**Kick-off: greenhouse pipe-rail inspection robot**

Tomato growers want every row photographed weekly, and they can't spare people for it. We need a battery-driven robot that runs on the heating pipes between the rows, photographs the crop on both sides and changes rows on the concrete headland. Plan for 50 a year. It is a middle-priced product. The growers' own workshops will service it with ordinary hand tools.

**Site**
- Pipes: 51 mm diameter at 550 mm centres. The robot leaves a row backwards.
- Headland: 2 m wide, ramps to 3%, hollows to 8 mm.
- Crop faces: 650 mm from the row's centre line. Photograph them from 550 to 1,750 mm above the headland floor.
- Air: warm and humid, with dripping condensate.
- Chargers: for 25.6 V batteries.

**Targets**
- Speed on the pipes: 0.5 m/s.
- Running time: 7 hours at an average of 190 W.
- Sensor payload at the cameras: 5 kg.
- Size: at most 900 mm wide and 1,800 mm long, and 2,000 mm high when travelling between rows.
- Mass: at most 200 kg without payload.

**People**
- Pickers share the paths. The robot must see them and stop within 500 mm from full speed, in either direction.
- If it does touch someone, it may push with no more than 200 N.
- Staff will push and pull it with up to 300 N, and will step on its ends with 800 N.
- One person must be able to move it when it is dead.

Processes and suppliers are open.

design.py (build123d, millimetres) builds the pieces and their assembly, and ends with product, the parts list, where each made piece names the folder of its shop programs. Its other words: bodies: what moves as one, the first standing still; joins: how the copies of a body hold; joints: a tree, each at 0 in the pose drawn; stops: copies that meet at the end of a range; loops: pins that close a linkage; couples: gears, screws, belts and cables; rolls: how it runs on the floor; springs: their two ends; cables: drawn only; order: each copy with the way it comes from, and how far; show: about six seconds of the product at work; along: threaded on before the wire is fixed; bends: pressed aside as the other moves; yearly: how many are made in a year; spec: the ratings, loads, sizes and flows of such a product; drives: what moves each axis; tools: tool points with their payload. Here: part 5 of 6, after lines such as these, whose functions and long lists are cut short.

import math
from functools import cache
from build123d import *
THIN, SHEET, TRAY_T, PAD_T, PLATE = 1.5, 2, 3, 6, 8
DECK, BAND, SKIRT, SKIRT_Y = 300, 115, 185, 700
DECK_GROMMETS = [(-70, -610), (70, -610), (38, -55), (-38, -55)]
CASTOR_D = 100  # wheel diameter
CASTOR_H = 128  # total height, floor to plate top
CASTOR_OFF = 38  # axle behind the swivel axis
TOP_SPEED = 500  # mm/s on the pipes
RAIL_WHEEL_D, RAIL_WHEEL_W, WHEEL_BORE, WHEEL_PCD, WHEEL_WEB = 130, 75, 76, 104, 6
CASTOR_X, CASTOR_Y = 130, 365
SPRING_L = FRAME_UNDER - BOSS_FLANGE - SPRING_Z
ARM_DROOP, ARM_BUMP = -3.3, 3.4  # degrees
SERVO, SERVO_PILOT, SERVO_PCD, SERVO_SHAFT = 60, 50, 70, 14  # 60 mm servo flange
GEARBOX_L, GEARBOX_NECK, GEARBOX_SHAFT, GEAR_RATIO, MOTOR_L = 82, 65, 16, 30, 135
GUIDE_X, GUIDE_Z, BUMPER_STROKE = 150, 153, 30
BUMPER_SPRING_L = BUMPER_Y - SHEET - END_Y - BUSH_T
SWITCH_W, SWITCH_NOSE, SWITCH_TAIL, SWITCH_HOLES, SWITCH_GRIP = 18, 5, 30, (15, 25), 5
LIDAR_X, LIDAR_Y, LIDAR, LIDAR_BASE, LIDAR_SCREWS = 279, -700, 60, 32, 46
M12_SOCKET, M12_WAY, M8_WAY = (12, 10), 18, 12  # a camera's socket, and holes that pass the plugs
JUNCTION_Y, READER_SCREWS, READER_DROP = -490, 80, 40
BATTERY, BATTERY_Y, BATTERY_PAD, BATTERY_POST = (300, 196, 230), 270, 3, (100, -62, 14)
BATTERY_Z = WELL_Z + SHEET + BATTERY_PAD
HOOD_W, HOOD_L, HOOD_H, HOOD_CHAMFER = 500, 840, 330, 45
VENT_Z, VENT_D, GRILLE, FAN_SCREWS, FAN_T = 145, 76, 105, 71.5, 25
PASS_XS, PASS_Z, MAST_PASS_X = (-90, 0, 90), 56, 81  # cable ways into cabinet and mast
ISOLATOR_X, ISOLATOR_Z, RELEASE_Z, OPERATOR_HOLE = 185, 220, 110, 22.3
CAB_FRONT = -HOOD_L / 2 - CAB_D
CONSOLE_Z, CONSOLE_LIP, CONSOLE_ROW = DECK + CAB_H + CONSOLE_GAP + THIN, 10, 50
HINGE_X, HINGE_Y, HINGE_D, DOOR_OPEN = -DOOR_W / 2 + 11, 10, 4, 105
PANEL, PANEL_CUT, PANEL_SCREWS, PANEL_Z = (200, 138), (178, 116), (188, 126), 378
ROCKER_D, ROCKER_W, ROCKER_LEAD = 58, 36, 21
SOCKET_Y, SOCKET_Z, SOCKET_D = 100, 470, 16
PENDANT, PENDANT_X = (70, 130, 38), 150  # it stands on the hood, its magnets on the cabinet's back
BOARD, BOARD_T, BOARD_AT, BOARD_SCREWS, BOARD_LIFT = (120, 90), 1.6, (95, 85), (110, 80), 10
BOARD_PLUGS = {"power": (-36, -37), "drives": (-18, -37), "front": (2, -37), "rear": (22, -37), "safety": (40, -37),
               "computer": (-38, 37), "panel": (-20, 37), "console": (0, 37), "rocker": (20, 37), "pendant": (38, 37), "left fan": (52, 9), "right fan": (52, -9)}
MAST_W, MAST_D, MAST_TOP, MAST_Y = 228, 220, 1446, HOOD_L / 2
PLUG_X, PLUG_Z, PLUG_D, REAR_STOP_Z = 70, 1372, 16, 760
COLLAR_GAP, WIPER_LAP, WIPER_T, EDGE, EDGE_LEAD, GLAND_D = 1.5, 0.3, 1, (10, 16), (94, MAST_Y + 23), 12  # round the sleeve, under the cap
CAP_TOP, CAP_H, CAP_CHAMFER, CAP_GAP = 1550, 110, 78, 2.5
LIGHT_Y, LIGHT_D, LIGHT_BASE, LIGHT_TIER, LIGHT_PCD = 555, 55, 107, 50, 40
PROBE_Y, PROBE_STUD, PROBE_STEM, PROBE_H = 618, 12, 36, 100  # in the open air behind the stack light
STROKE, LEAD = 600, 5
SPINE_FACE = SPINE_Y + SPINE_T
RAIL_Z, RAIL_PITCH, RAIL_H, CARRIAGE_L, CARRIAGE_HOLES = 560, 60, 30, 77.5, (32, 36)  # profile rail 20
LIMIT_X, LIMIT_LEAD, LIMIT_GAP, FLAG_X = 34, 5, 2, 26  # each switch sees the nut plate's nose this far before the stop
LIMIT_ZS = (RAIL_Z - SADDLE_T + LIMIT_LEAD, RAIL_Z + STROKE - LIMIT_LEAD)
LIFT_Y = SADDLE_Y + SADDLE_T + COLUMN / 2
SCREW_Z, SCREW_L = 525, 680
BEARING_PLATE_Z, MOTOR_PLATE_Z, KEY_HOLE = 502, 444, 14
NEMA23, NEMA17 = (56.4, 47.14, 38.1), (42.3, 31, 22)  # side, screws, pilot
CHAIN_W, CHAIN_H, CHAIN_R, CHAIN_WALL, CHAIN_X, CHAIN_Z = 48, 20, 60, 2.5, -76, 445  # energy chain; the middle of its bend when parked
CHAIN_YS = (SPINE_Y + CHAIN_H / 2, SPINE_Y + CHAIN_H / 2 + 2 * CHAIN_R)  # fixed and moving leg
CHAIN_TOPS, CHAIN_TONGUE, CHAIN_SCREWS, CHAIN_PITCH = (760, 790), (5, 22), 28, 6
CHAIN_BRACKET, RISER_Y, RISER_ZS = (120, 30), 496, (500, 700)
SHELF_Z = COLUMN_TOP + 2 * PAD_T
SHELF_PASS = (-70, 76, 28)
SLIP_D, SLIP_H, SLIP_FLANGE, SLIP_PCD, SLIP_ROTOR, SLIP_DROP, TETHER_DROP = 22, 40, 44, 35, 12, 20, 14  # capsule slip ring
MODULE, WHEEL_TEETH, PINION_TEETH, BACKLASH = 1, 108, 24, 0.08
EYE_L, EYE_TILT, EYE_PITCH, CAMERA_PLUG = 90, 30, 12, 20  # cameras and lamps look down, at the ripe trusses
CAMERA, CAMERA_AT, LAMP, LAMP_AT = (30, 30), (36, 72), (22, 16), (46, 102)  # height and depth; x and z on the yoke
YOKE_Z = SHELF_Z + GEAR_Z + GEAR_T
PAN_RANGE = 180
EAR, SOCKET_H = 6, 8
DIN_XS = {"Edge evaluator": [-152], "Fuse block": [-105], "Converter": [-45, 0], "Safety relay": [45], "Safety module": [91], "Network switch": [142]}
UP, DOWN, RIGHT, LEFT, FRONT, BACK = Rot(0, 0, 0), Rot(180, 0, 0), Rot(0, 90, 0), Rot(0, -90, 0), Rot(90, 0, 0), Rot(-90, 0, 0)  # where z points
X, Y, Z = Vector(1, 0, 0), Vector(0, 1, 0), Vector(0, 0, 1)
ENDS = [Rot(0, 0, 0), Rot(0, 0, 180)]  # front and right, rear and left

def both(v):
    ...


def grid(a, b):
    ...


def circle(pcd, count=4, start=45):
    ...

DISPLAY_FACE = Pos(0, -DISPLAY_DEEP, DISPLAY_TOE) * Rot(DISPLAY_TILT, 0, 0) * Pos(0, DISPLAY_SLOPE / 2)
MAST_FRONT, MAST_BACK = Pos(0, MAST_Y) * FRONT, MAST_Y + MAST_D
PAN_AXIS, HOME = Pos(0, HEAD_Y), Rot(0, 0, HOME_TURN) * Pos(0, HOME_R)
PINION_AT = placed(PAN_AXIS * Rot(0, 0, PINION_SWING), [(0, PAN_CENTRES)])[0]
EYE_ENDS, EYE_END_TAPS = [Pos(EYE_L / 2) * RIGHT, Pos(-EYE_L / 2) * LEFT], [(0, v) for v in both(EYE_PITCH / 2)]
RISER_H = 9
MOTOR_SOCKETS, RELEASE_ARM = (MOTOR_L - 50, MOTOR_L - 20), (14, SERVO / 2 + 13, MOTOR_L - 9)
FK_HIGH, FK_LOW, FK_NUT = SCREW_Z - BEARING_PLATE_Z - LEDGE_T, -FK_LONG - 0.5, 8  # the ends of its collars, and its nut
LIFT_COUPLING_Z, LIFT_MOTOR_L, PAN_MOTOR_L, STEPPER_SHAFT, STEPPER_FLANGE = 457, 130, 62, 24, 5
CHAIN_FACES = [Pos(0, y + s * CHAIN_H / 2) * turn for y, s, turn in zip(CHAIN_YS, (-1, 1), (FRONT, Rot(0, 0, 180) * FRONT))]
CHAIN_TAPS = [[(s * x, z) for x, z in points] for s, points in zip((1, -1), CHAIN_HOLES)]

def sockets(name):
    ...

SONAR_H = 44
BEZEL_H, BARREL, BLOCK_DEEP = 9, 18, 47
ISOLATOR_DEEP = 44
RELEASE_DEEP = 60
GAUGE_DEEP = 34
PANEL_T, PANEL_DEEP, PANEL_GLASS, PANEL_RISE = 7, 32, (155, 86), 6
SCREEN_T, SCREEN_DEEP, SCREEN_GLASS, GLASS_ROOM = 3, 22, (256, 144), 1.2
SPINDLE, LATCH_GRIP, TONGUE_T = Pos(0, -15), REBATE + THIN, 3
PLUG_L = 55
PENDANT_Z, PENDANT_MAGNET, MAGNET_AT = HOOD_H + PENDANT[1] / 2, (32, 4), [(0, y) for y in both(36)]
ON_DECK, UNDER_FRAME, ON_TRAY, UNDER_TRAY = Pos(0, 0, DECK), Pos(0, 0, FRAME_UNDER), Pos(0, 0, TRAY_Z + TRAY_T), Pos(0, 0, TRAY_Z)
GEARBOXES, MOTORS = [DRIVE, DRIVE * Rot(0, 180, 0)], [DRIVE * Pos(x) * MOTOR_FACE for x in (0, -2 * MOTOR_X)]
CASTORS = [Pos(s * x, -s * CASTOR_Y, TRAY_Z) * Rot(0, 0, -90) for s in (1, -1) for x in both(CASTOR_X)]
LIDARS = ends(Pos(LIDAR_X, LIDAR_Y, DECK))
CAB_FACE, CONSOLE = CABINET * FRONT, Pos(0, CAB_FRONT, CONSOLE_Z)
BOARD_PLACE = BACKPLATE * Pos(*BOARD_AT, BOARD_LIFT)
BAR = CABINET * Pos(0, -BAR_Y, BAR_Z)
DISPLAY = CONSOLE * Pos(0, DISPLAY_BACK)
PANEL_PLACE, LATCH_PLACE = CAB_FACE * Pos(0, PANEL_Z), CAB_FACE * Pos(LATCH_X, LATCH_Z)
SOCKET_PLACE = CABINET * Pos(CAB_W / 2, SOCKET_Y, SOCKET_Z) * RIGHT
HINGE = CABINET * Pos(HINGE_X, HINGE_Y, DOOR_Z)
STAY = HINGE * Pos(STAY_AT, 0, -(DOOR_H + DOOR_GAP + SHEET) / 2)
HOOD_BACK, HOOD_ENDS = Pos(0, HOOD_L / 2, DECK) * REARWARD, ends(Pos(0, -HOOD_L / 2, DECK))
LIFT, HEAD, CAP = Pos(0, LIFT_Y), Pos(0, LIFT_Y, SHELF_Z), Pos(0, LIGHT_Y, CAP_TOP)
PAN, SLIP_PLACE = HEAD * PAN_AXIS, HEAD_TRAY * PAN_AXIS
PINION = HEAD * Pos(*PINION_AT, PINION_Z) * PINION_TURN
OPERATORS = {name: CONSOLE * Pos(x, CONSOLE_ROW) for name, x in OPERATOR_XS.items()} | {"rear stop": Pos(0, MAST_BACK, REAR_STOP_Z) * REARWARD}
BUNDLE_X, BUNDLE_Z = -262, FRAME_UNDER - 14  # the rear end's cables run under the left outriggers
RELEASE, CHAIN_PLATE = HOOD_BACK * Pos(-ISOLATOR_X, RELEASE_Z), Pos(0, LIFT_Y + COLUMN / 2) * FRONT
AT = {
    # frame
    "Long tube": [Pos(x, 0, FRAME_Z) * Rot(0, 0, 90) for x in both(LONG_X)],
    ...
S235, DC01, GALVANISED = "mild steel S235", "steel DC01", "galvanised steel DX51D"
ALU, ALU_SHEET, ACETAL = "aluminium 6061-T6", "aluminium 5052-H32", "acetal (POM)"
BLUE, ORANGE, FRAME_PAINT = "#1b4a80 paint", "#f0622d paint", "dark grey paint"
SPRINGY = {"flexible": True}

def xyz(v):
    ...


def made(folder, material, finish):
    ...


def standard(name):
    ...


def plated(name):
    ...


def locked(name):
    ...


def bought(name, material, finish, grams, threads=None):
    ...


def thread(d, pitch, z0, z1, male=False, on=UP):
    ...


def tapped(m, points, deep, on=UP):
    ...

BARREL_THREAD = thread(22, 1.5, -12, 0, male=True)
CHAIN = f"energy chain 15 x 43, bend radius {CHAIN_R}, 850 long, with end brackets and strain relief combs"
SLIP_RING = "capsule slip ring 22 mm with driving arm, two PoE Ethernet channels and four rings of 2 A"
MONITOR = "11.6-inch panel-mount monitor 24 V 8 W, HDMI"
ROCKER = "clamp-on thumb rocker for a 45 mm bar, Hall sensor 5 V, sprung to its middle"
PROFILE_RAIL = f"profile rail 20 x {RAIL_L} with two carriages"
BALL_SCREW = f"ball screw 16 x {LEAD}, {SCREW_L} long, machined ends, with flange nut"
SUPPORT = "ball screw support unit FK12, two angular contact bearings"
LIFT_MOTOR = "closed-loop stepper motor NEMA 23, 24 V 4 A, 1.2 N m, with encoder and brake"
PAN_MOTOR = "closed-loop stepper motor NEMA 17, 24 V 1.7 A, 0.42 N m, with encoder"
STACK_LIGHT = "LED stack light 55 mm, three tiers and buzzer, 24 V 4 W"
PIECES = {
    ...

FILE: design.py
    "Rocker ring": bought(ROCKER, "PA6", "#f0562a plastic", 35),
    "Rocker grommet": bought("rubber grommet for a 10 mm hole, 10 x 7, 1.5 mm panel", "rubber", "black rubber", 0.5) | SPRINGY,
    "Pendant socket": bought("GX16 panel socket, 5 pins, 5 A", "zinc", "nickel", 12, thread(SOCKET_D, 1, -12, 0, male=True) + thread(SOCKET_D, 1, 2.5, 11, male=True)),
    "Socket nut": bought("lock nut M16 x 1", "brass", "nickel", 3, thread(SOCKET_D, 1, 0, 3)),
    "Pendant plug": bought("GX16 cable plug with boot, 5 pins, 5 A", "zinc", "black plastic", 26, thread(SOCKET_D, 1, 4, 11)),
    "Pendant": bought("hand pendant 24 V with jog buttons", "ABS", "light grey plastic", 240),
    "Pendant magnet": standard("MAGNET 32x4"),
    "Console": made("console", DC01, BLUE),
    "Console gasket": made("console_gasket", "foam", "black foam"),
    "Console spacer": bought("aluminium spacer 4.3 x 8 x 2", "aluminium", "aluminium", 0.2),
    "Console washer": standard("NYLON M4"),
    "Console screw": plated("ISO7380 M4x8"),
    "Display hood": made("display_hood", DC01, BLUE),
    "Display cheek": made("display_cheek", DC01, BLUE),
    "Display clinch nut": standard("CLINCH M4"),
    "Display case": bought(MONITOR, "aluminium", "#1d4470 paint", 800),
    "Display glass": bought(MONITOR, "glass", "#58a5d8 plastic", 110),
    "Display screw": plated("ISO7380 M4x8"),
    "Start button": bought("push button 22 mm, green, lit 24 V", "PA6", "green plastic", 15, BARREL_THREAD),
    "Joystick": bought("joystick switch 22 mm, four ways", "PA6", "black plastic", 25, BARREL_THREAD),
    "Selector": bought("selector switch 22 mm, three positions", "PA6", "black plastic", 19, BARREL_THREAD),
    "Stop button": bought("emergency stop button 22 mm, 40 mm head, twist release", "PA6", "red plastic", 28, BARREL_THREAD),
    "Operator bezel": bought("bezel for a 22 mm operator", "zinc", "chrome", 12),
    "Operator nut": bought("lock nut M22 x 1.5", "PA6", "black plastic", 3, thread(22, 1.5, 0, 5)),
    "Contact block": bought("clip-on contact block for a 22 mm operator, two poles, 24 V, 5 mA to 3 A", "PA6", "dark grey plastic", 28),
    "Wide contact block": bought("clip-on contact block for a 22 mm joystick or selector, four separately worked poles, 24 V, 5 mA to 3 A", "PA6", "dark grey plastic", 48),
    "Battery gauge": bought("snap-in battery gauge 24 V", "ABS", "black plastic", 25),
    "Mast shell": made("mast_shell", ALU_SHEET, BLUE),
    "Mast foot": made("mast_foot", ALU_SHEET, BLUE),
    "Mast cover": made("mast_cover", ALU_SHEET, BLUE),
    "Mast collar": made("mast_collar", ALU_SHEET, BLUE),
    "Mast wiper": made("mast_wiper", "rubber EPDM", "black rubber"),
    "Mast pane": made("mast_pane", "acrylic", "clear"),
    "Safety edge": bought("self-adhesive safety edge 10 x 16, 860 long, ISO 13856-2, 8.2 kilohm, trips at 2 mm, yields 8", "rubber EPDM", "black rubber", 90),
    "Collar gland": standard("GLAND M12"),
    "Gland nut": bought("lock nut M12 x 1.5 for a cable gland", "PA6", "light grey plastic", 1, thread(GLAND_D, 1.5, 0, 5)),
    "Mast bolt": plated("ISO4762 M8x25"),
    "Mast clinch nut": standard("CLINCH M4"),
    "Mast screw": plated("ISO7380 M4x6"),
    "Hole plug": bought("snap-in blanking plug for a 16 mm hole", "PA6", "#6f93b3 plastic", 1),
    "Spine": made("spine", ALU, "aluminium"),
    "Spine screw": plated("ISO7380 M6x12"),
    "Spine dowel": standard("ISO2338 4x16"),
    "Saddle dowel": standard("ISO2338 4x16"),
    "Guide rail": bought(PROFILE_RAIL, "bearing steel", "ground steel", 1860),
    "Guide carriage": bought(PROFILE_RAIL, "bearing steel", "ground steel", 300, tapped(5, grid(*CARRIAGE_HOLES[::-1]), 6, Pos(0, 0, RAIL_H))),
    "Rail screw": plated("ISO4762 M5x20"),
    "Lift stop": made("lift_stop", ACETAL, "black plastic"),
    "Stop screw": plated("ISO4762 M5x25"),
    "Limit switch": bought("inductive limit switch 35 x 18 x 11.5, 24 V, normally closed, 4 mm on all metals", "PBT", "yellow plastic", 20),
    "Limit screw": plated("ISO4762 M3x10"),
    "Saddle": made("saddle", ALU, "aluminium"),
    "Saddle screw": plated("ISO4762 M5x14"),
    "Nut plate": made("nut_plate", ALU, "aluminium"),
    "Nut plate screw": locked("ISO4762 M6x25"),
    "Ball screw": bought(BALL_SCREW, "bearing steel", "bright steel", 1040, thread(16, LEAD, 0, SCREW_L, male=True) + thread(12, 1, -36, -22, male=True)),
    "Ball nut": bought(BALL_SCREW, "bearing steel", "grey steel", 220, thread(16, LEAD, -10, 40)),
    "Ball nut screw": locked("ISO4762 M5x20"),
    "Screw steady": made("screw_steady", ACETAL, "white plastic"),
    "Steady circlip": bought("shaft circlip DIN 471 10 x 1, groove 9.6 x 1.1", "spring steel", "blackened steel", 0.4),
    "Support housing": bought(SUPPORT, "steel", "blackened steel", 210),
    "Support bearings": bought(SUPPORT, "bearing steel", "bright steel", 45),
    "Support nut": bought("lock nut M12 x 1 for FK12, 19 square, with set screw", "steel", "blackened steel", 15, thread(12, 1, 0, FK_NUT)),
    "Support screw": plated("ISO4762 M4x12"),
    "Bearing plate": made("bearing_plate", ALU, "aluminium"),
    "Motor plate": made("motor_plate", ALU, "aluminium"),
    "Ledge screw": plated("ISO4762 M6x20"),
    "Lift coupling": bought("clamp coupling 25 x 30, bores 8 and 10, 5 N m", "aluminium", "aluminium", 32),
    "Lift motor": bought(LIFT_MOTOR, "steel", "black paint", 1300),
    "Lift rotor": bought(LIFT_MOTOR, "steel", "bright steel", 160),
    "Lift motor screw": locked("ISO4762 M5x12"),
    "Column": made("column", "aluminium 6063-T6", "aluminium"),
    "Column screw": plated("ISO4762 M6x16"),
    "Sleeve top": made("sleeve_top", ALU_SHEET, "aluminium"),
    "Sleeve half": made("sleeve_half", ALU_SHEET, "aluminium"),
    "Chain bracket": made("chain_bracket", ALU_SHEET, "aluminium"),
    "Chain fixed leg": bought(CHAIN, "PA6", "black plastic", 200, tapped(4, CHAIN_TAPS[0], CHAIN_TONGUE[0], CHAIN_FACES[0])),
    "Chain moving leg": bought(CHAIN, "PA6", "black plastic", 140, tapped(4, CHAIN_TAPS[1], CHAIN_TONGUE[0], CHAIN_FACES[1])),
    "Chain screw": locked("ISO7380 M4x6"),
    "Chain bracket screw": locked("ISO7380 M4x8"),
    "Shelf screw": locked("ISO4762 M5x12"),
    "Head shelf": made("head_shelf", ALU, "aluminium"),
    "Shelf grommet": bought("rubber grommet for a 28 mm hole, 28 x 22, 6 mm panel", "rubber", "black rubber", 4) | SPRINGY,
    "Tray grommet": bought("rubber grommet for a 28 mm hole, 28 x 22, 3 mm panel", "rubber", "black rubber", 3) | SPRINGY,
    "Pan housing": made("pan_housing", ALU, "aluminium"),
    "Pan housing screw": plated("ISO7380 M4x10"),
    "Pan bearing inner": standard("BEARING 6805"),
    "Pan bearing outer": standard("BEARING 6805"),
    "Pan spacer": made("pan_spacer", ALU, "aluminium"),
    "Pan circlip": bought("bore circlip DIN 472 37 x 1.5, groove 39 x 1.6", "spring steel", "blackened steel", 4),
    "Pan shaft": made("pan_shaft", "stainless steel 303", "stainless steel"),
    "Pan wheel": made("pan_wheel", ALU, "aluminium"),
    "Wheel set screw": locked("ISO4026 M5x10"),
    "Pan pinion": made("pan_pinion", "brass C360", "brass"),
    "Pinion set screw": locked("ISO4026 M3x6"),
    "Pan motor": bought(PAN_MOTOR, "steel", "black paint", 330, tapped(3, grid(NEMA17[1], NEMA17[1]), 4.8)),
    "Pan rotor": bought(PAN_MOTOR, "steel", "bright steel", 70),
    "Pan motor screw": locked("ISO4762 M3x10"),
    "Home switch": bought("inductive switch 35 x 18 x 9, 24 V, 2 mm on all metals", "PBT", "yellow plastic", 20),
    "Home screw": plated("ISO4762 M3x10"),
    "Camera yoke": made("camera_yoke", ALU_SHEET, "aluminium"),
    "Yoke screw": locked("ISO7380 M4x8"),
    "Crop camera": bought("colour and depth camera 90 x 30 x 30, 87 x 58 degrees, PoE on an M12 socket, 4 W, IP65", "aluminium", "dark grey paint", 130, [t for end in EYE_ENDS for t in tapped(4, EYE_END_TAPS, 8, end)]),
    "Crop lamp": bought("LED bar lamp 24 V 5 W, IP65", "aluminium", "white paint", 50, [t for end in EYE_ENDS for t in tapped(4, EYE_END_TAPS, 8, end)]),
    "Camera screw": locked("ISO7380 M4x8"),
    "Slip ring": bought(SLIP_RING, "aluminium", "black paint", 45),
    "Slip ring rotor": bought(SLIP_RING, "PA6", "black plastic", 15),
    "Head tray": made("head_tray", ALU_SHEET, BLUE),
    "Router": bought("Wi-Fi client router, fed by PoE, 5 W, one RJ45 and two antenna sockets", "aluminium", "dark grey paint", 160),
    "Head module": bought("CAN I/O module with terminator, 18 to 30 V, six outputs of 0.5 A and RS-485, M12 sockets, IP67", "PBT", "dark grey plastic", 150),
    "Router screw": plated("ISO4762 M4x8"),
    "Climate probe": bought("temperature, humidity and CO2 probe in a vented shield, sealed bulkhead stud M12, 24 V, RS-485", "ASA", "white plastic", 55, thread(PROBE_STUD, 1.5, -10, 0, male=True)),
    "Probe nut": bought("lock nut M12 x 1.5", "PA6", "light grey plastic", 1, thread(PROBE_STUD, 1.5, 0, 5)),
    "Head post": made("head_post", "stainless steel 303", "stainless steel"),
    "Post screw": locked("ISO4762 M5x14"),
    "Head window": made("head_window", "PC", "clear"),
    "Window nut": standard("CLINCH M4"),
    "Window washer": standard("NYLON M4"),
    "Window screw": plated("ISO7380 M4x10"),
    "Head tray nut": standard("CLINCH M5"),
    "Router nut": standard("CLINCH M4"),
    "Cap": made("cap", ALU_SHEET, BLUE),
    "Cap side": made("cap_side", ALU_SHEET, BLUE),
    "Cap screw": plated("ISO7380 M5x8"),
    "Light base": bought(STACK_LIGHT, "ABS", "#b9b7a8 plastic", 150, tapped(4, circle(LIGHT_PCD), 9, DOWN)),
    "Green lens": bought(STACK_LIGHT, "PC", "#12866a plastic", 45),
    "Amber lens": bought(STACK_LIGHT, "PC", "#e2581c plastic", 45),
    "Red lens": bought(STACK_LIGHT, "PC", "#b3202a plastic", 45),
    "Light screw": plated("ISO4762 M4x10"),
    "Antenna": bought("Wi-Fi whip antenna, 5 dBi, bulkhead stud M10", "ABS", "black plastic", 25, thread(10, 0.75, -10, 0, male=True)),
    "Antenna nut": standard("ISO4035 M10x0.75"),
}


def every(*names):
    return [f"{name}-{k + 1}" for name in names for k in range(len(AT.get(name, [UP])))]


def share(k, parts, *names):
    """The k-th share of each piece's copies: an end, a side or a corner."""
    return [copy for name in names for n in [len(AT[name]) // parts] for copy in every(name)[k * n:(k + 1) * n]]


def half(k, *names):
    return share(k, 2, *names)


SIDE, END = ("right", "left"), ("front", "rear")
CORNERS = ("front left", "front right", "rear right", "rear left")


BEND = 3.6  # diameters
BOWDEN_R = 60  # bends of the brake release's cables, whose wires slide


def cable(d, *route, finish="black rubber"):
    """Straight runs between the corners of the route; a body's name stands before the corners that it carries, and a fourth number is a corner's radius."""
    body, corners, through = "chassis", [], []
    for item in route:
        if isinstance(item, str):
            body = item
        else:
            corners.append((body, Vector(*tuple(item)[:3]), (*item, BEND * d)[3]))
    ways = [(b - a).normalized() for (_, a, _), (_, b, _) in zip(corners, corners[1:])]
    for (body, p, radius), before, after in zip(corners, ways[:1] + ways, ways + ways[-1:]):
        lead = radius * math.tan(math.radians(before.get_angle(after) / 2))
        for point, way in [(p - before * lead, before), (p + after * lead, after)] if lead > 0.5 else [(p, after)]:
            through.append([body, xyz(point), xyz(way)])
    return {"d": d, "finish": finish, "through": through}


def moved(p, x=None, y=None, z=None):
    return Vector(*(old if new is None else new for old, new in zip(Vector(p), (x, y, z))))


def spot(place, *p):
    return (place * Pos(*p)).position


def plug(name, k, copy=0):
    x, y, z = sockets(name)[k]
    return spot(AT[name][copy], x, y, z + SOCKET_H)


def header(name):
    return spot(BOARD_PLACE, *BOARD_PLUGS[name], BOARD_T)


def up(p, z):
    """From a plug that faces up to the level of its run."""
    return [p, moved(p, z=z)]


def out(p, y):
    """From a plug in the cabinet forward to the plane of its run."""
    return [p, moved(p, y=y)]


def down(p, z):
    return up(p, z)[::-1]


def back(p, y):
    return out(p, y)[::-1]


def into_hood(p, y, x, dz, z):
    """From a plug in the cabinet through a grommet of its back, and up to a level in the hood."""
    level = DECK + PASS_Z + dz
    return [*out(p, y), (x, y, level + 70), (x, y, level), (x, -360, level), (x, -360, z)]


def into_mast(x, dz, z):
    """From a level in the hood down behind the battery, and through a grommet into the mast."""
    return [(x, 384, z), (x, 384, DECK + PASS_Z + dz)]


def from_cabinet(p, y, seat, z):
    """From a plug in the cabinet down through a grommet of the deck."""
    return [*out(p, y), (*seat, 400), (*seat, z)]


def to_rear(seat, z, k):
    """Out of the front tray, and through the clips beside the frame."""
    u, v = grid(9, 9)[k]
    x, level, y = BUNDLE_X + u, BUNDLE_Z + v, -530 + 10 * k
    return [(-150, y, z), (x, y, z), (x, -400, z), (x, -250, level), (x, 250, level)]


def to_head(z, k):
    """The k-th of seven cables: into the mast, up its wall, and through the energy chain into the sleeve."""
    (u, v), side, r = circle(22, 7)[k], CHAIN_PITCH * (k - 3), CHAIN_R - 1
    x, wall, level = CHAIN_X + side, (SHEET + RISER_H / 2 - MAST_W / 2, RISER_Y + side), DECK + PASS_Z + v
    fixed, moving = CHAIN_YS
    return [*into_mast(u - MAST_PASS_X, v, z), (u - MAST_PASS_X, 440, level), (*wall, level), (*wall, CHAIN_TOPS[0] + 50), (x, fixed, CHAIN_TOPS[0] + 50), (x, fixed, CHAIN_Z - CHAIN_R, r),
            "lift", (x, moving, CHAIN_Z - CHAIN_R, r), (x, moving, 1000)]


def through_shelf(k, z):
    u, v = circle(13, 6, 0)[k]
    return [(SHELF_PASS[0] + u, LIFT_Y + SHELF_PASS[1] + v, level) for level in (1200, z)]


def drive_cables(k):
    arm, motor, (x, y) = f"{SIDE[k]} arm", MOTORS[k], DECK_GROMMETS[2 + k]
    power, encoder, release = spot(motor, 0, SERVO / 2 + 7, MOTOR_SOCKETS[0] - 9), spot(motor, 0, SERVO / 2 + 12, MOTOR_SOCKETS[1]), spot(motor, *RELEASE_ARM)
    handle = spot(RELEASE, 10 * k - 5, -3, -RELEASE_DEEP)
    return [cable(7, *up(plug("Servo driver", 6, 1 - k), 470 + 10 * k), (x, y - 7, 470 + 10 * k), (x, y - 7, 270), arm, (x, y - 7, power.Z), power, finish="orange rubber"),
            cable(5, *up(plug("Servo driver", 5, 1 - k), 492 + 8 * k), (x - 8, y + 4, 492 + 8 * k), (x - 8, y + 4, 270), arm, (x - 8, y + 4, 164), *down(encoder, 164), finish="green rubber"),
            cable(5, handle, (*moved(handle, y=60 + 40 * k), BOWDEN_R), (x + 8, y + 4, handle.Z, BOWDEN_R), (x + 8, y + 4, 270), arm,
                  (release.X, y + 4, release.Z + 12, BOWDEN_R), (*moved(release, y=-150), BOWDEN_R), release, finish="grey rubber")]


def tray_cables(k):
    leads = []
    for side, (outer, middle, inner, rear) in enumerate(((0, 1, 2, 6), (5, 4, 3, 11))):
        switch, light, lookout, way = (AT[name][2 * k + side] for name in ("Bumper switch", "Ring light", "Obstacle sensor", "Plate grommet"))
        leads += [cable(4, spot(lookout, 0, -SWITCH_GRIP, -22), spot(way, 0, 0, -22 - TRAY_T), moved(way.position, z=188), *down(plug("Junction box", outer, k), 188), finish="yellow rubber"),
                  cable(4, *up(spot(AT["Ultrasonic sensor"][2 * k + side], 0, 0, SONAR_H), 194), *down(plug("Junction box", middle, k), 194)),
                  cable(4, light.position, spot(light, 0, 0, 32), *down(plug("Junction box", inner, k), 186)),
                  cable(4, spot(switch, 0, SWITCH_TAIL, 9), spot(switch, 0, 65, 9), spot(switch, 0, 130, 55), *down(plug("Junction box", rear, k), 186))]
    lidar = spot(LIDARS[k], 0, 7)
    return leads + [cable(5, *up(lidar, 176), moved(spot(LIDARS[k], 0, 180), z=176), *down(plug("Junction box", 9, k), 194), finish="yellow rubber")]


def head_cables():
    over, home, leads = CAP_TOP - 16, PAN * HOME, []
    aside = spot(home, 0, SWITCH_TAIL + 30, 4.5)  # the home switch's lead lies on the shelf, along the window and under the yoke's sweep
    for k, (camera, lamp) in enumerate(zip(AT["Crop camera"], AT["Crop lamp"])):
        socket, ring, antenna = -CAMERA[1] / 2 - M12_SOCKET[1], SLIP_PLACE * ENDS[k], AT["Antenna"][k]
        leads += [cable(4, "pan", spot(camera, CAMERA_PLUG, 0, socket), spot(camera, CAMERA_PLUG, 0, socket - 14), *down(spot(ring, 2.5, 2.5, -SLIP_DROP), YOKE_Z + 118), finish="blue rubber"),
                  cable(3, "pan", spot(lamp, 0, 0, -LAMP[1] / 2), spot(lamp, 0, 0, -18), *down(spot(ring, 2.5, -2.5, -SLIP_DROP), YOKE_Z + 114)),
                  cable(5, *into_hood(plug("Network switch", 6 + 2 * k), -598 + 6 * k, PASS_XS[1] + 16 * k - 8, 0, 588), *to_head(588, 1 + k), *through_shelf(4 + k, over),
                        *down(spot(ring, 5, 2, SLIP_H), over), finish="blue rubber"),
                  cable(3, "lift", *up(spot(antenna, 0, 0, -10), over - 20), (math.copysign(68, antenna.position.X), LIGHT_Y, over - 20), *down(plug("Router", 1 + 2 * k), over - 4))]
    return leads + [
        cable(5, *into_hood(plug("Network switch", 0), -610, PASS_XS[1], -8, 594), *to_head(594, 3), *through_shelf(0, over), *down(plug("Router", 0), over), finish="blue rubber"),
        cable(5, *into_hood(plug("Fuse block", 3), -594, PASS_XS[0] + 9, 0, 576), *to_head(576, 4), *through_shelf(2, over - 6), *down(plug("Head module", 0), over - 6), finish=RED),
        cable(5, *up(plug("Stepper driver", 4, 1), 570), *to_head(570, 5), *through_shelf(1, over - 6), *down(plug("Head module", 1), over - 6), finish="purple rubber"),
        cable(6, *up(plug("Stepper driver", 6, 1), 582), *to_head(582, 6), (-20, PAN_PLUG.Y, 1150), moved(PAN_PLUG, -20), PAN_PLUG, finish="orange rubber"),
        cable(3, *up(plug("Stepper driver", 5, 1), 564), *to_head(564, 0), *through_shelf(3, SHELF_Z + 14), moved(aside, y=LIFT_Y + 40), aside, spot(home, 0, SWITCH_TAIL, 4.5)),
        cable(4, "lift", *up(spot(SLIP_PLACE, 0, -6, SLIP_H), over - 6), *down(plug("Head module", 2), over - 6)),
        cable(4, "lift", *up(CAP.position, over - 6), *down(plug("Head module", 4), over - 6)),
        cable(4, "lift", *up(Vector(0, PROBE_Y, CAP_TOP - 10), over - 10), (35, LIFT_Y, over - 10), *down(plug("Head module", 3), over - 10))]


def terminal(name, u=0):
    return spot(OPERATORS[name], u, 0, -BLOCK_DEEP)


PLUS, MINUS, CHARGE = (Vector(s * BATTERY_POST[0], BATTERY_Y + t * BATTERY_POST[1], BATTERY_Z + BATTERY[2] + BATTERY_POST[2]) for s, t in ((1, 1), (-1, 1), (-1, -1)))
ISOLATOR_STUDS = [spot(HOOD_BACK, u - ISOLATOR_X, ISOLATOR_Z, -SHEET - ISOLATOR_DEEP) for u in both(13)]
CHARGE_PINS = spot(HOOD_BACK, ISOLATOR_X, ISOLATOR_Z, -26)
DRIVERS = [("Servo driver", 0), ("Servo driver", 1), ("Stepper driver", 0), ("Stepper driver", 1)]
FRONT_SEATS, REAR_SEATS = ([(x + u, y + v) for u, v in grid(13, 13)] for x, y in DECK_GROMMETS[1::-1])
SCREEN_BACK = DISPLAY * DISPLAY_FACE * Pos(0, 0, -SCREEN_DEEP)
GAUGE_PINS = spot(CONSOLE, 0, CONSOLE_ROW, -GAUGE_DEEP)
CORD = spot(SOCKET_PLACE, 0, 0, PLUG_L)
COIL_TOP, COIL_END = CORD + Vector(18, 0, -145), CORD + Vector(7, 0, -396)

PENDANT_GLAND = Vector(PENDANT_X + PENDANT[0] / 2, PENDANT[2] / 2 - HOOD_L / 2, DECK + PENDANT_Z - 40)
LIFT_PLUG = Vector(NEMA23[0] / 2 + 8, LIFT_Y, MOTOR_PLATE_Z + 14 - LIFT_MOTOR_L)
PAN_PLUG = spot(HEAD * Pos(*PINION_AT), -NEMA17[0] / 2 - 8, 0, 14 - PAD_T - PAN_MOTOR_L)
EDGE_END = Vector((MAST_W - EDGE[0]) / 2, MAST_Y + 50, MAST_TOP + TRAY_T + EDGE[1])
RED = "red rubber"

# Rails. From the bus bar on, a plus and its minus are drawn as one round cable
#   25.6 V, 60 A   battery (80 A protection) > main fuse > isolator > bus bar, 10 mm2; the charging socket has its own fused port on the battery
#   25.6 V, 60 A   bus bar > two contactors in series > fuse distributor, 10 mm2; the second closes 0.5 s after the first, once its resistor has charged the drivers (1.2 A)
#   25.6 V         distributor > each servo driver, 25 A, 4 mm2; lift driver, 7.5 A, and pan driver, 3 A, 1.5 mm2
#   25.6 V, 10 A   bus bar, 6 mm2 > fuse block > battery gauge, both converters, head module (15 W), PoE switch (48 V, a port for each camera and the router)
#   24 V, 4 A      converter 1 > computer and monitor;  converter 2 > safety relay with its module and evaluator, and controller board > panel, operators, pendant, fans, junction boxes, lidars
#   5 V, 3.3 V     on the controller board, for its processor and the thumb rocker; each of its RS-485 and CAN plugs has a TVS array
# Buses
#   CAN: computer > controller board > the four drivers > head module; the 120 ohm terminator is switched on at the two ends only
#   RS-485: the controller board terminates and biases it, for the door panel and the tag reader
# Loads and inputs
#   drive motors, 11 A and 33 A peak, and their brakes: servo drivers, orange cables; their encoders: green cables, and on to the safety relay's speed monitor
#   lift motor, 4 A, brake and encoder, both limit switches: stepper driver 1;  pan motor, encoder and home switch: stepper driver 2, through the energy chain
#   console and pendant switch a fused 24 V, 11 mA a contact, into the board's clamped and filtered inputs. The joystick's four poles drive and steer; the selector's are
#   auto, hand, and two for "free" to the safety relay; the start button has one for the board and one for the relay. The lift is jogged from the door panel
#   the T-handle opens both brakes by Bowden cables, grey, with no power
#   ultrasonic sensors, ring lights, tag reader: junction boxes > controller board;  both fans: plugs on the power plate > controller board
#   crop cameras: slip ring > energy chain > PoE switch;  lamps (through the slip ring), stack light, probe: head module > CAN;  antennas: router
# Stop circuit
#   safety relay, 7 of 8 inputs: two stop buttons, the mast edge's evaluator, brake release, selector, start button, the contactors' mirror contacts
#     its four outputs: the two contactors, and the STO input of each servo driver
#   safety module, 11 of 12 inputs: two lidars, four obstacle sensors and four bumper switches through the yellow trunks, and the board's CREEP request
#     14 of 16 outputs: four field lines to each lidar, two range lines to each end's obstacle sensors, SAFE and CLEAR to the board
#   emergency stop (stop buttons, bumpers, mast edge, brake release): both contactors drop and the brakes close; it latches until the start button is pressed
#   protective stop (lidars, obstacle sensors): STO and brakes of the wheels only; the contactors stay in, and the round goes on by itself 2 s after the field is clear
#   the obstacle sensors look out 60 over the pipes, for what lies under the lidars' plane; their range is switched with the fields
#   the relay picks the fields from the wheels' speed and way, so the robot nears a row's end by slowing down. Stops at 1 m/s2, after 0.2 s (bumper 0.1 s):
#     to 73 rpm, 0.5 m/s, which the controller allows on the pipes only: lidar field 1500 ahead of the bumper, obstacle sensors 600, stop 225
#     to 9.5 rpm, 0.065 m/s on the pipes and 0.1 on the tyres: field 150, stop 15 and 25, or 27 down a ramp
#     turning on the spot, to 3.7 rpm, 0.1 m/s at the corners: field all round to a radius of 950, stop 25, or 27 on a ramp
#     to 6 rpm, 0.04 and 0.063 m/s, and only with CREEP (docking, the last 150 of a row): fields off; the bumper trips at 6 and the stop takes 8.3 of the 24 that are left
#   with the selector at "free" and the start button held, the relay lets the robot creep away from a pressed bumper, and the lift rise off its edge
# The cables are tied at each plug and grommet, and the grommets of deck and cabinet are stopped with putty round them
CABLES = [
    # battery circuit
    cable(8, *up(PLUS, 465), *down(plug("Main fuse", 1), 465), finish=RED),
    cable(8, *up(plug("Main fuse", 0), 520), moved(ISOLATOR_STUDS[1], y=150), ISOLATOR_STUDS[1], finish=RED),
    cable(8, *out(ISOLATOR_STUDS[0], 0), *down(plug("Bus bar", 5), 520), finish=RED),
    cable(8, *up(MINUS, 540), *down(plug("Bus bar", 4), 540)),
    cable(7, *out(CHARGE_PINS, CHARGE.Y), *down(CHARGE, CHARGE_PINS.Z)),
    cable(8, *up(plug("Bus bar", 3), 425), *down(plug("Contactor", 0), 425), finish=RED),
    cable(7, *up(plug("Contactor", 2), 420), *down(plug("Contactor", 0, 1), 420), finish=RED),
    cable(8, *up(plug("Contactor", 2, 1), 425), *down(plug("Branch fuse", 2), 425), finish=RED),
    *[cable(3, *up(plug("Contactor", 2 * k, 1), 408), *down(plug("Precharge resistor", k), 408), finish=RED) for k in (0, 1)],
    *[cable(d, *up(plug("Branch fuse", way), level), *down(plug(name, 0, k), level), finish=RED)
      for (name, k), way, d, level in zip(DRIVERS, (5, 4, 3, 0), (8, 8, 6, 6), (488, 476, 456, 434))],
    cable(3, *up(plug("Stepper driver", 1, 1), 420), *down(plug("Stepper driver", 1, 0), 420)),
    cable(8, *into_hood(plug("Fuse block", 0), -590, PASS_XS[2], -8, 430), *down(plug("Bus bar", 1), 430), finish=RED),
    # drivers
    cable(5, *into_hood(header("drives"), -600, PASS_XS[0], -8, 510), *down(plug("Servo driver", 3, 0), 510), finish="purple rubber"),
    *[cable(5, *up(plug(a, 4, i), 444), *down(plug(b, 3, j), 444), finish="purple rubber") for (a, i), (b, j) in zip(DRIVERS, DRIVERS[1:])],
    *drive_cables(0), *drive_cables(1),
    cable(7, *up(plug("Stepper driver", 6, 0), 555), *into_mast(MAST_PASS_X + 4, -10, 555), (MAST_PASS_X + 4, 440, DECK + PASS_Z - 10), moved(LIFT_PLUG, MAST_PASS_X + 4, 485), moved(LIFT_PLUG, MAST_PASS_X + 4), LIFT_PLUG, finish="orange rubber"),
    *[cable(4, *up(plug("Stepper driver", port, 0), level), *into_mast(x, 4, level), (x, SPINE_FACE + 6, DECK + PASS_Z + 4), (x, SPINE_FACE + 6, z), (LIMIT_X + 9, SPINE_FACE + 6, z))
      for z, port, level, x in zip(LIMIT_ZS, (5, 2), (566, 574), (MAST_PASS_X - 11, MAST_PASS_X - 3))],
    # head
    *head_cables(),
    # safety circuit
    *[cable(5, *into_hood(plug("Safety relay", 8 * k), -586, PASS_XS[2] - 6 * k, 8, 440 + 6 * k), *down(plug("Contactor", 1, k), 440 + 6 * k), finish="yellow rubber") for k in (0, 1)],
    *[cable(4, *into_hood(plug("Safety relay", 12 + k), -628, PASS_XS[0] + 8 * k - 4, 9, 518 + 6 * k), *down(plug("Servo driver", 2, k), 518 + 6 * k), finish="green rubber") for k in (0, 1)],
    *[cable(4, *into_hood(plug("Safety relay", 2 + k), -604 - 8 * k, PASS_XS[0] - 10, 1 - 8 * k, 498 + 6 * k), *down(plug("Servo driver", 1, k), 498 + 6 * k), finish="yellow rubber") for k in (0, 1)],
    cable(3, *into_hood(plug("Safety relay", 10), -608, PASS_XS[2] - 11, -1, 548), (RELEASE.position.X, -100, 548), (RELEASE.position.X, 100, RELEASE.position.Z + 5), spot(RELEASE, 0, 5, -RELEASE_DEEP), finish="yellow rubber"),
    cable(5, *out(plug("Edge evaluator", 1), -620), *back(plug("Safety relay", 9), -620), finish="yellow rubber"),
    cable(4, *into_hood(plug("Edge evaluator", 0), -616, PASS_XS[1] + 9, 10, 610), *into_mast(EDGE_LEAD[0], 0, 610), (*EDGE_LEAD, DECK + PASS_Z),
          (*EDGE_LEAD, EDGE_END.Z + 21), *down(EDGE_END, EDGE_END.Z + 21), finish="yellow rubber"),
    cable(4, *up(terminal("selector"), 752), *back(plug("Safety relay", 11), -656), finish="yellow rubber"),
    cable(5, *into_hood(plug("Safety relay", 1), -622, PASS_XS[1], 8, 604), *into_mast(MAST_PASS_X + 9, 8, 604), (MAST_PASS_X + 9, MAST_BACK - 30, DECK + PASS_Z + 8),
          (MAST_PASS_X + 9, MAST_BACK - 30, REAR_STOP_Z), (15, MAST_BACK - 30, REAR_STOP_Z), finish="yellow rubber"),
    cable(5, *up(terminal("stop"), 760), *back(plug("Safety relay", 6), -650), finish="yellow rubber"),
    cable(4, *up(terminal("start", -7), 745), *back(plug("Safety relay", 7), -660), finish="yellow rubber"),
    cable(5, *out(plug("Safety module", 1), -584), *back(plug("Safety relay", 5), -584), finish="yellow rubber"),
    cable(5, *out(header("safety"), -584), *back(plug("Safety module", 2), -584), finish="yellow rubber"),
    # cabinet
    cable(6, *out(plug("Fuse block", 1), -578), *back(plug("Converter", 0, 0), -578), finish=RED),
    cable(6, *out(plug("Fuse block", 2), -586), *back(plug("Converter", 0, 1), -586), finish=RED),
    cable(5, *out(plug("Converter", 1, 1), -596), *back(plug("Safety relay", 4), -596), finish=RED),
    cable(4, *up(GAUGE_PINS, 770), *back(plug("Fuse block", 4), -640), finish=RED),
    cable(6, *out(plug("Fuse block", 5), -604), *back(plug("Network switch", 7), -604), finish=RED),
    cable(5, *out(plug("Converter", 2, 0), -574), *back(plug("Computer", 0), -574), finish=RED),
    cable(5, *out(plug("Converter", 2, 1), -574), *back(header("power"), -574), finish=RED),
    cable(5, *out(plug("Converter", 1, 0), -614), (-80, -614, 740), moved(spot(SCREEN_BACK, -80, 0, -25), z=820), spot(SCREEN_BACK, -80, 0, -25), spot(SCREEN_BACK, -80, 0), finish=RED),
    cable(6, *out(plug("Computer", 1), -560), (-50, -560, 760), moved(spot(SCREEN_BACK, -50, 0, -25), z=830), spot(SCREEN_BACK, -50, 0, -25), spot(SCREEN_BACK, -50, 0)),
    cable(5, *out(plug("Computer", 2), -630), *back(plug("Network switch", 3), -630), finish="blue rubber"),
    cable(5, *out(plug("Computer", 3), -530), *back(header("computer"), -530), finish="purple rubber"),
    *[cable(4, *into_hood(header(f"{side} fan"), -636, s * (PASS_XS[2] + 11), 0, 530), *down(plug("Fan socket", port), 530)) for side, s, port in zip(SIDE, (1, -1), (2, 1))],
    # the fans' leads have a loop, so that the cover lifts far enough to unplug them
    *[cable(4, *up(plug("Fan socket", port), 536), (s * 195, 140, 536), (s * 195, 140, DECK + VENT_Z), (s * 195, -39, DECK + VENT_Z), (s * (HOOD_W / 2 - SHEET - FAN_T), -39, DECK + VENT_Z))
      for s, port in zip((1, -1), (3, 0))],
    cable(5, *out(header("panel"), -600), (-165, -600, 740), (-165, -600, 480), "door", (-150, -650, 480), (-150, -650, 600), (-150, -650, DECK + PANEL_Z), spot(PANEL_PLACE, 0.5 - PANEL_CUT[0] / 2, 0, 8 - PANEL_DEEP)),
    cable(4, *up(terminal("start", 7), 800), *down(terminal("joystick", -7), 800)),
    cable(5, *up(terminal("joystick", 7), 800), (0, CAB_FRONT + CONSOLE_ROW + 25, 800), *down(terminal("selector", -7), 800)),
    cable(6, *up(terminal("selector", 7), 780), *back(header("console"), -650)),
    cable(4, *out(spot(BAR, ROCKER_LEAD, ROCKER_D / 2 - 0.5), -610), *back(header("rocker"), -610)),
    cable(5, spot(SOCKET_PLACE, 0, 0, -12), moved(SOCKET_PLACE.position, header("pendant").X), *back(header("pendant"), SOCKET_PLACE.position.Y)),
    # the pendant's cord: a straight lead, the coil as one thick run, and the tail that goes back up
    cable(5, CORD, CORD + Vector(22, 0, 0), CORD + Vector(32, 0, -70), COIL_TOP + Vector(0, 0, 25), COIL_TOP),
    cable(15, COIL_TOP, COIL_END),
    cable(5, *up(COIL_END, 350), (285, -555, 350), (275, -540, 520), (270, -440, 620), moved(PENDANT_GLAND, 262), PENDANT_GLAND),
    # front end
    cable(6, *from_cabinet(header("front"), -616, FRONT_SEATS[1], 206), *down(plug("Junction box", 7), 206)),
    cable(7, *from_cabinet(plug("Safety module", 0), -604, FRONT_SEATS[3], 216), *down(plug("Junction box", 10), 216), finish="yellow rubber"),
    cable(5, *from_cabinet(plug("Network switch", 4), -618, FRONT_SEATS[0], 202), spot(AT["Guide camera"][0], 0, 0, 50), spot(AT["Guide camera"][0], 0, 0, M12_SOCKET[1]), finish="blue rubber"),
    cable(5, *from_cabinet(plug("Network switch", 1), -626, FRONT_SEATS[2], 212), (LIDAR_X, FRONT_SEATS[2][1], 212), *down(LIDARS[0].position, 212), finish="blue rubber"),
    cable(4, *up(spot(UNDER_TRAY, 0, -CASTOR_Y, -READER_DROP), 190), *down(plug("Junction box", 8), 190)),
    *tray_cables(0),
    # rear end
    cable(6, *from_cabinet(header("rear"), -644, REAR_SEATS[0], 200), *to_rear(REAR_SEATS[0], 200, 0), (BUNDLE_X - 4.5, 380, 200), (BUNDLE_X - 4.5, 450, 200), *down(plug("Junction box", 7, 1), 200)),
    cable(7, *from_cabinet(plug("Safety module", 3), -612, REAR_SEATS[1], 208), *to_rear(REAR_SEATS[1], 208, 1), (BUNDLE_X - 4.5, 380, 208), (BUNDLE_X - 4.5, 465, 208), *down(plug("Junction box", 10, 1), 208), finish="yellow rubber"),
    cable(5, *from_cabinet(plug("Network switch", 5), -634, REAR_SEATS[2], 216), *to_rear(REAR_SEATS[2], 216, 2), (BUNDLE_X + 4.5, 380, 216), (BUNDLE_X + 4.5, 560, 216),
          spot(AT["Guide camera"][1], 0, 0, 66), spot(AT["Guide camera"][1], 0, 0, M12_SOCKET[1]), finish="blue rubber"),
    cable(5, *from_cabinet(plug("Network switch", 2), -642, REAR_SEATS[3], 224), *to_rear(REAR_SEATS[3], 224, 3), *down(LIDARS[1].position, BUNDLE_Z + 4.5), finish="blue rubber"),
    *tray_cables(1),
]

# ---------------------------------------------------------------- what moves

BODIES, JOINTS, STOPS, COUPLES, SPRINGS, DRIVES = {"chassis": []}, [], [], [], [], []


def joint(name, kind, parent, copies, at, axis, **more):
    BODIES[name] = copies
    JOINTS.append({"name": name, "type": kind, "on": parent, "moves": name, "at": xyz(at), "axis": xyz(axis), **more})


def stop(name, at, *between):
    STOPS.append({"joint": name, "at": at, "between": list(between)})


for k, s in enumerate((1, -1)):
    n, arm, wheel, rotor, bumper = k + 1, f"{SIDE[k]} arm", f"{SIDE[k]} wheel", f"{SIDE[k]} rotor", f"{END[k]} bumper"
    joint(arm, "hinge", "chassis", half(k, "Motor cheek", "Wheel cheek", "Pivot tube", "Spring bridge", "Coupling tube", "Pivot bush", "Spring seat", "Gearbox case", "Gearbox screw", "Drive motor", "Motor screw",
                                        "Wheel bearing outer", "Bearing housing", "Housing circlip", "Housing screw"), AT["Pivot tube"][k], X, range=[ARM_DROOP, ARM_BUMP])
    joint(wheel, "hinge", arm, half(k, "Drive shaft", "Gearbox output", "Gearbox key", "Jaw coupling", "Coupling key", "Wheel bearing inner", "Wheel spacer", "Hub key", "Wheel hub", "Tyre", "Wheel centre", "Wheel screw",
                                    "Rail wheel", "Rail tread", "Rail wheel washer", "Rail wheel screw", "Hub washer", "Hub screw"), AT["Wheel hub"][k], X)
    joint(rotor, "hinge", arm, half(k, "Drive rotor", "Gearbox input"), AT["Drive motor"][k], Y)
    joint(f"{END[k]} idler", "hinge", "chassis", half(k, "Idler axle", "Idler wheel", "Idler washer", "Idler screw", "Block inner ring"), AT["Idler axle"][k], X)
    # hit at a corner, a bumper also swings up to 4 degrees in its slotted bushes
    joint(bumper, "slide", "chassis", half(k, "Bumper face", "Bumper plate", "Bumper boss", "Bumper stirrup", "Bumper screw"), AT["Bumper boss"][2 * k], Y * s, range=[0, BUMPER_STROKE])
    stop(arm, ARM_BUMP, f"Spring seat-{n}", f"Spring boss-{n}")
    stop(arm, ARM_DROOP, f"Spring bridge-{n}", f"Droop washer-{n}")
    stop(bumper, 0, f"Bumper screw-{2 * n}", f"Bumper bush-{2 * n}")
    stop(bumper, BUMPER_STROKE, f"Bumper boss-{2 * n}", f"Bumper bush-{2 * n}")
    COUPLES.append({"follows": rotor, "drive": wheel, "ratio": GEAR_RATIO, "between": [f"Gearbox input-{n}", f"Gearbox output-{n}"], "unit": True})
    DRIVES.append({"joint": wheel, "by": [f"Drive motor-{n}", f"Drive rotor-{n}"], "rated": 17, "peak": 45, "speed": round(math.degrees(2 * TOP_SPEED / RAIL_WHEEL_D)), "brake": True})
    SPRINGS.append({"copy": f"Drive spring-{n}", "from": [arm, xyz(AT["Drive spring"][k])], "to": ["chassis", xyz(AT["Drive spring"][k] * Pos(0, 0, SPRING_L))]})
    SPRINGS += [{"copy": copy, "from": [bumper, xyz(at)], "to": ["chassis", xyz(at * Pos(0, 0, BUMPER_SPRING_L))]} for copy, at in zip(half(k, "Bumper spring"), AT["Bumper spring"][2 * k:])]
for k, corner in enumerate(CORNERS):
    joint(f"{corner} fork", "hinge", "chassis", [f"Castor fork-{k + 1}"], CASTORS[k], Z)
    joint(f"{corner} castor", "hinge", f"{corner} fork", [f"Castor wheel-{k + 1}"], CASTORS[k] * Pos(-CASTOR_OFF, 0, CASTOR_D / 2 - CASTOR_H), X)

joint("door", "hinge", "chassis", every("Door", "Door gasket", "Sign plate", "Panel case", "Panel glass", "Panel screw", "Latch case", "Latch screw"), HINGE, -Z, range=[0, DOOR_OPEN], after={"latch": 90}, holds_by=every("Stay spring", "Door"))
joint("stay", "hinge", "chassis", every("Door stay", "Stay standoff", "Stay pad", "Stay spring", "Stay washer", "Stay screw"), STAY, Z)
joint("latch", "hinge", "door", every("Latch barrel", "Latch tongue", "Tongue bolt", "Tongue washer"), LATCH_PLACE * SPINDLE, Y, range=[0, 90], holds_by=every("Latch case", "Latch barrel"))
joint("rocker", "hinge", "chassis", every("Rocker ring"), BAR, X, range=[-20, 20], holds_by=every("Rocker sleeve", "Rocker ring"))
joint("lift", "slide", "chassis", every("Saddle", "Guide carriage", "Saddle screw", "Nut plate", "Nut plate screw", "Ball nut", "Ball nut screw", "Column", "Column screw", "Saddle dowel",
                                        "Sleeve top", "Sleeve half", "Chain bracket", "Chain bracket screw", "Chain moving leg", "Shelf screw", "Head tray", "Tray grommet", "Head module", "Slip ring",
                                        "Head shelf", "Shelf grommet", "Pan housing", "Pan housing screw", "Pan bearing outer", "Pan spacer", "Pan circlip", "Pan motor", "Pan motor screw", "Home switch", "Home screw", "Router", "Router screw", "Router nut",
                                        "Climate probe", "Probe nut", "Head post", "Post screw", "Head window", "Window nut", "Window washer", "Window screw", "Head tray nut",
                                        "Cap", "Cap side", "Cap screw", "Light base", "Green lens", "Amber lens", "Red lens", "Light screw", "Antenna", "Antenna nut"),
      AT["Guide carriage"][0], Z, range=[0, STROKE])
joint("lift screw", "hinge", "chassis", every("Ball screw", "Support bearings", "Support nut", "Lift coupling", "Lift rotor", "Screw steady", "Steady circlip"), LIFT * Pos(0, 0, SCREW_Z), Z)
# the controller turns the cameras at any height of the lift; with the slip ring, no way round harms a cable
joint("pan", "hinge", "lift", every("Pan shaft", "Pan bearing inner", "Pan wheel", "Wheel set screw", "Camera yoke", "Yoke screw", "Slip ring rotor", "Crop camera", "Crop lamp", "Camera screw"), PAN, Z, range=[-PAN_RANGE, PAN_RANGE])
joint("pan rotor", "hinge", "lift", every("Pan rotor", "Pan pinion", "Pinion set screw"), PINION, Z)
stop("door", DOOR_OPEN, "Door-1", "Stay standoff-2")
stop("lift", 0, "Guide carriage-1", "Lift stop-1")
stop("lift", STROKE, "Guide carriage-2", "Lift stop-2")
COUPLES += [{"follows": "lift screw", "drive": "lift", "ratio": -360 / LEAD, "between": ["Ball screw-1", "Ball nut-1"], "unit": True},
            {"follows": "pan rotor", "drive": "pan", "ratio": -WHEEL_TEETH / PINION_TEETH, "between": ["Pan pinion-1", "Pan wheel-1"]}]
# going down, the cap meets a hand on the safety edge, which stops the lift within 4 of the 8 that it yields
DRIVES += [{"joint": "lift", "by": ["Lift motor-1", "Lift rotor-1"], "rated": 500, "peak": 1000, "speed": 40, "brake": True},
           {"joint": "pan", "by": ["Pan motor-1", "Pan rotor-1"], "rated": 1.3, "peak": 1.7, "speed": 30}]

# ---------------------------------------------------------------- joins


def joined(how, copies, hosts):
    """Each copy to its host; the hosts repeat if they are fewer."""
    return [[copy, hosts[k % len(hosts)], how] for k, copy in enumerate(copies)]


def paired(how, name, host):
    """Each copy to the nearest copy of its host."""
    hosts = list(zip(every(host), AT.get(host, [UP])))
    return [[copy, min(hosts, key=lambda h: (h[1].position - at.position).length)[0], how] for copy, at in zip(every(name), AT.get(name, [UP]))]


LONG_TUBES = every("Long tube")
# clinch nuts and standoffs are pressed until the sheet flows into their groove, which is left out
JOINS = [
    # frame
    *[[copy, tube, "weld"] for copy in every("Cross tube", "Mast tube", "End tray") for tube in LONG_TUBES],
    *joined("weld", every("Outrigger", "Small sleeve") + every("Large sleeve")[:4], LONG_TUBES),
    *joined("weld", every("Large sleeve")[4:], every("Mast tube")),
    *joined("weld", every("Pivot lug"), ["Cross tube-3", "Outrigger-2", "Cross tube-3", "Outrigger-1"]),
    *joined("weld", every("Spring boss"), ["Cross tube-4"]),
    *joined("weld", every("End tray"), ["Cross tube-1", "Cross tube-5"]),
    *[[copy, f"End tray-{k + 1}", "weld"] for k in (0, 1) for copy in half(k, "Weld nut M10", "Bumper rest")],  # a jig on the bushes' holes sets the rests
    *[[copy, f"End tray-{k + 1}", how] for k in (0, 1) for name, how in (("Tray nut", "press"), ("Bush nut", "press"), ("Edge trim", "clamp")) for copy in half(k, name)],
    *joined("press", every("Tube plug"), [*sorted(2 * every("Long tube")), *every("Outrigger")]),
    *[[copy, f"Sensor plate-{k + 1}", "press"] for k in (0, 1) for copy in half(k, "Junction nut", "Bracket nut")],
    # running gear; a pillow block's inner ring grips the idler axle with its own two grub screws
    *[[f"{cheek}-{n}", f"{other}-{n}", "weld"] for n in (1, 2) for cheek in ("Motor cheek", "Wheel cheek") for other in ("Pivot tube", "Spring bridge", "Coupling tube")],
    *paired("press", "Pivot bush", "Pivot tube"),
    *joined("clamp", every("Drive rotor"), every("Gearbox input")),
    *joined("clamp", 2 * every("Jaw coupling"), every("Gearbox output", "Drive shaft")),
    *[[copy, f"Drive shaft-{k + 1}", "press"] for k in (0, 1) for copy in half(k, "Wheel bearing inner")],
    *paired("overmould", "Rail tread", "Rail wheel"), *paired("snap", "Housing circlip", "Bearing housing"),
    *paired("weld", "Bumper plate", "Bumper face"), *paired("weld", "Bumper boss", "Bumper face"), *paired("weld", "Bumper stirrup", "Bumper face"),
    *joined("glue", every("Cable clip"), ["Outrigger-1", "Outrigger-5"]), *joined("glue", every("Riser clip", "Mast pane"), ["Mast shell-1"]),
    # deck, hood and cabinet; a bead of sealant shuts the corners of the folded sheets and runs round the battery's tray and the feet of cabinet and mast
    *paired("weld", "End band", "Deck"), *paired("press", "Deck clinch nut", "Deck"), *paired("press", "Deck standoff", "Deck"),
    *joined("weld", every("Hood rim"), every("Hood front", "Hood rear")), *paired("press", "Hood clinch nut", "Hood rim"), *paired("glue", "Hood gasket", "Hood rim"),
    *joined("weld", every("Cabinet back", "Door frame", "Foot doubler"), ["Cabinet shell-1"]),
    *paired("weld", "Seal lip", "Door frame"), *paired("press", "Pivot nut", "Door frame"), *paired("press", "Stay standoff", "Door stay"),
    *joined("press", every("Console nut", "Bar nut"), ["Cabinet shell-1"]), *paired("press", "Backplate standoff", "Cabinet back"), *paired("press", "Display clinch nut", "Display hood"),
    *joined("clamp", every(*DIN_XS), ["DIN rail-1"]),
    *joined("clamp", every("Contact block", "Wide contact block"), every("Start button", "Stop button", "Joystick", "Selector")),
    ["Door gasket-1", "Door-1", "glue"], ["Console gasket-1", "Cabinet shell-1", "glue"], ["Sign plate-1", "Door-1", "glue"], ["Rocker sleeve-1", "Push bar-1", "clamp"], ["Push bar-1", "Bar cheek-1", "glue"],
    *paired("glue", "Pendant magnet", "Pendant"), *paired("magnet", "Pendant magnet", "Cabinet back"), ["Battery gauge-1", "Console-1", "snap"],
    ["Battery pad-1", "Battery tray-1", "glue"], *paired("glue", "Strap pad", "Battery"), ["Panel glass-1", "Panel case-1", "glue"], ["Display glass-1", "Display case-1", "glue"],
    ["Display hood-1", "Console-1", "weld"], *paired("weld", "Display cheek", "Display hood"),
    # mast
    ["Mast shell-1", "Mast foot-1", "weld"], *paired("press", "Mast clinch nut", "Mast shell"), ["Hole plug-1", "Mast shell-1", "snap"],
    *joined("clamp", 2 * ["Lift coupling-1"], ["Lift rotor-1", "Ball screw-1"]),
    ["Steady circlip-1", "Ball screw-1", "snap"], ["Pan circlip-1", "Pan housing-1", "snap"], *paired("weld", "Cap side", "Cap"),
    ["Mast collar-1", "Mast shell-1", "weld"], *joined("glue", every("Mast wiper", "Safety edge"), ["Mast collar-1"]),
    *joined("weld", every("Sleeve top", "Chain bracket"), ["Column-1"]), *paired("weld", "Sleeve half", "Sleeve top"), ["Sleeve half-1", "Sleeve half-2", "weld"],  # the seams are ground flush
    *paired("press", "Spine dowel", "Spine"), *paired("press", "Saddle dowel", "Saddle"),
    *paired("press", "Pan bearing inner", "Pan shaft"),
    *joined("press", every("Head tray nut", "Window nut", "Router nut"), ["Head tray-1"]),
]

# ---------------------------------------------------------------- order of assembly


def put(copies, *moves):
    """The moves lead from the copies' place outward."""
    copies = every(copies) if isinstance(copies, str) and copies in PIECES else [copies] if isinstance(copies, str) else copies
    if len(moves) > 1:
        return {"put": copies, "path": [xyz(move) for move in moves]}
    return {"put": copies} | ({"from": xyz(moves[0].normalized()), "travel": round(moves[0].length, 1)} if moves else {})


def axial(name, travel, copies=None):
    """Screws, nuts and the like come in along their own axis; one step for each direction."""
    steps = {}
    for copy, at in zip(every(name), AT[name]):
        if copies is None or copy in copies:
            steps.setdefault(tuple(xyz(at.z_axis.direction)), []).append(copy)
    return [put(same, Vector(way) * travel) for way, same in steps.items()]


def group(name, steps, *moves):
    return [{"group": name, "steps": steps}, put("@" + name, *moves)]


def fit(k, name, *moves):
    """The copies at one end or side; at the second, the moves are turned half round."""
    return put(half(k, name) if isinstance(name, str) else half(k, *name), *[move.rotate(Axis.Z, 180 * k) for move in moves])


def end_steps(k):
    s, blocks = 1 - 2 * k, ("Block housing", "Block outer ring", "Block inner ring")
    idler = [fit(k, "Idler axle"), *[put(share(2 * k + j, 4, *blocks), X * (s * (1 - 2 * j) * 170)) for j in (0, 1)],
             *[step for name in ("Idler wheel", "Idler washer", "Idler screw") for step in axial(name, 90, half(k, name))]]
    guide = [fit(k, "Guide bracket"), *[step for name, travel in (("Guide camera", -40), ("Ring light", -40), ("Guide screw", 20)) for step in axial(name, travel, half(k, name))]]
    bumper = [fit(k, "Bumper face"), fit(k, "Bumper boss", Y * 120), fit(k, "Bumper stirrup", Y * 120), fit(k, "Bumper plate", Y * 120)]
    sensors = [fit(k, "Sensor plate"), fit(k, ("Junction nut", "Bracket nut"), Z * -20), fit(k, ("Bumper switch", "Ultrasonic sensor", "Junction box", "Plate grommet"), Z * 30), fit(k, ("Sensor nut", "Obstacle sensor"), Z * -20),
               fit(k, "Obstacle screw", Z * -50), fit(k, ("Switch screw", "Junction screw"), Z * 40), *group(f"{END[k]} guide", guide, Z * 60), fit(k, "Bracket screw", Z * 60)]
    return [fit(k, "Bumper bush", Y * -50), fit(k, "Bush screw", Y * -30), fit(k, "Bumper spring", Y * -30),
            *group(f"{END[k]} bumper", bumper, Y * (-120 * s)), fit(k, "Bumper screw", Y * 185, Z * 170),
            *group(f"{END[k]} sensors", sensors, Z * -190), fit(k, "Sensor plate screw", Z * -130), *group(f"{END[k]} idler", idler, Z * -100)]
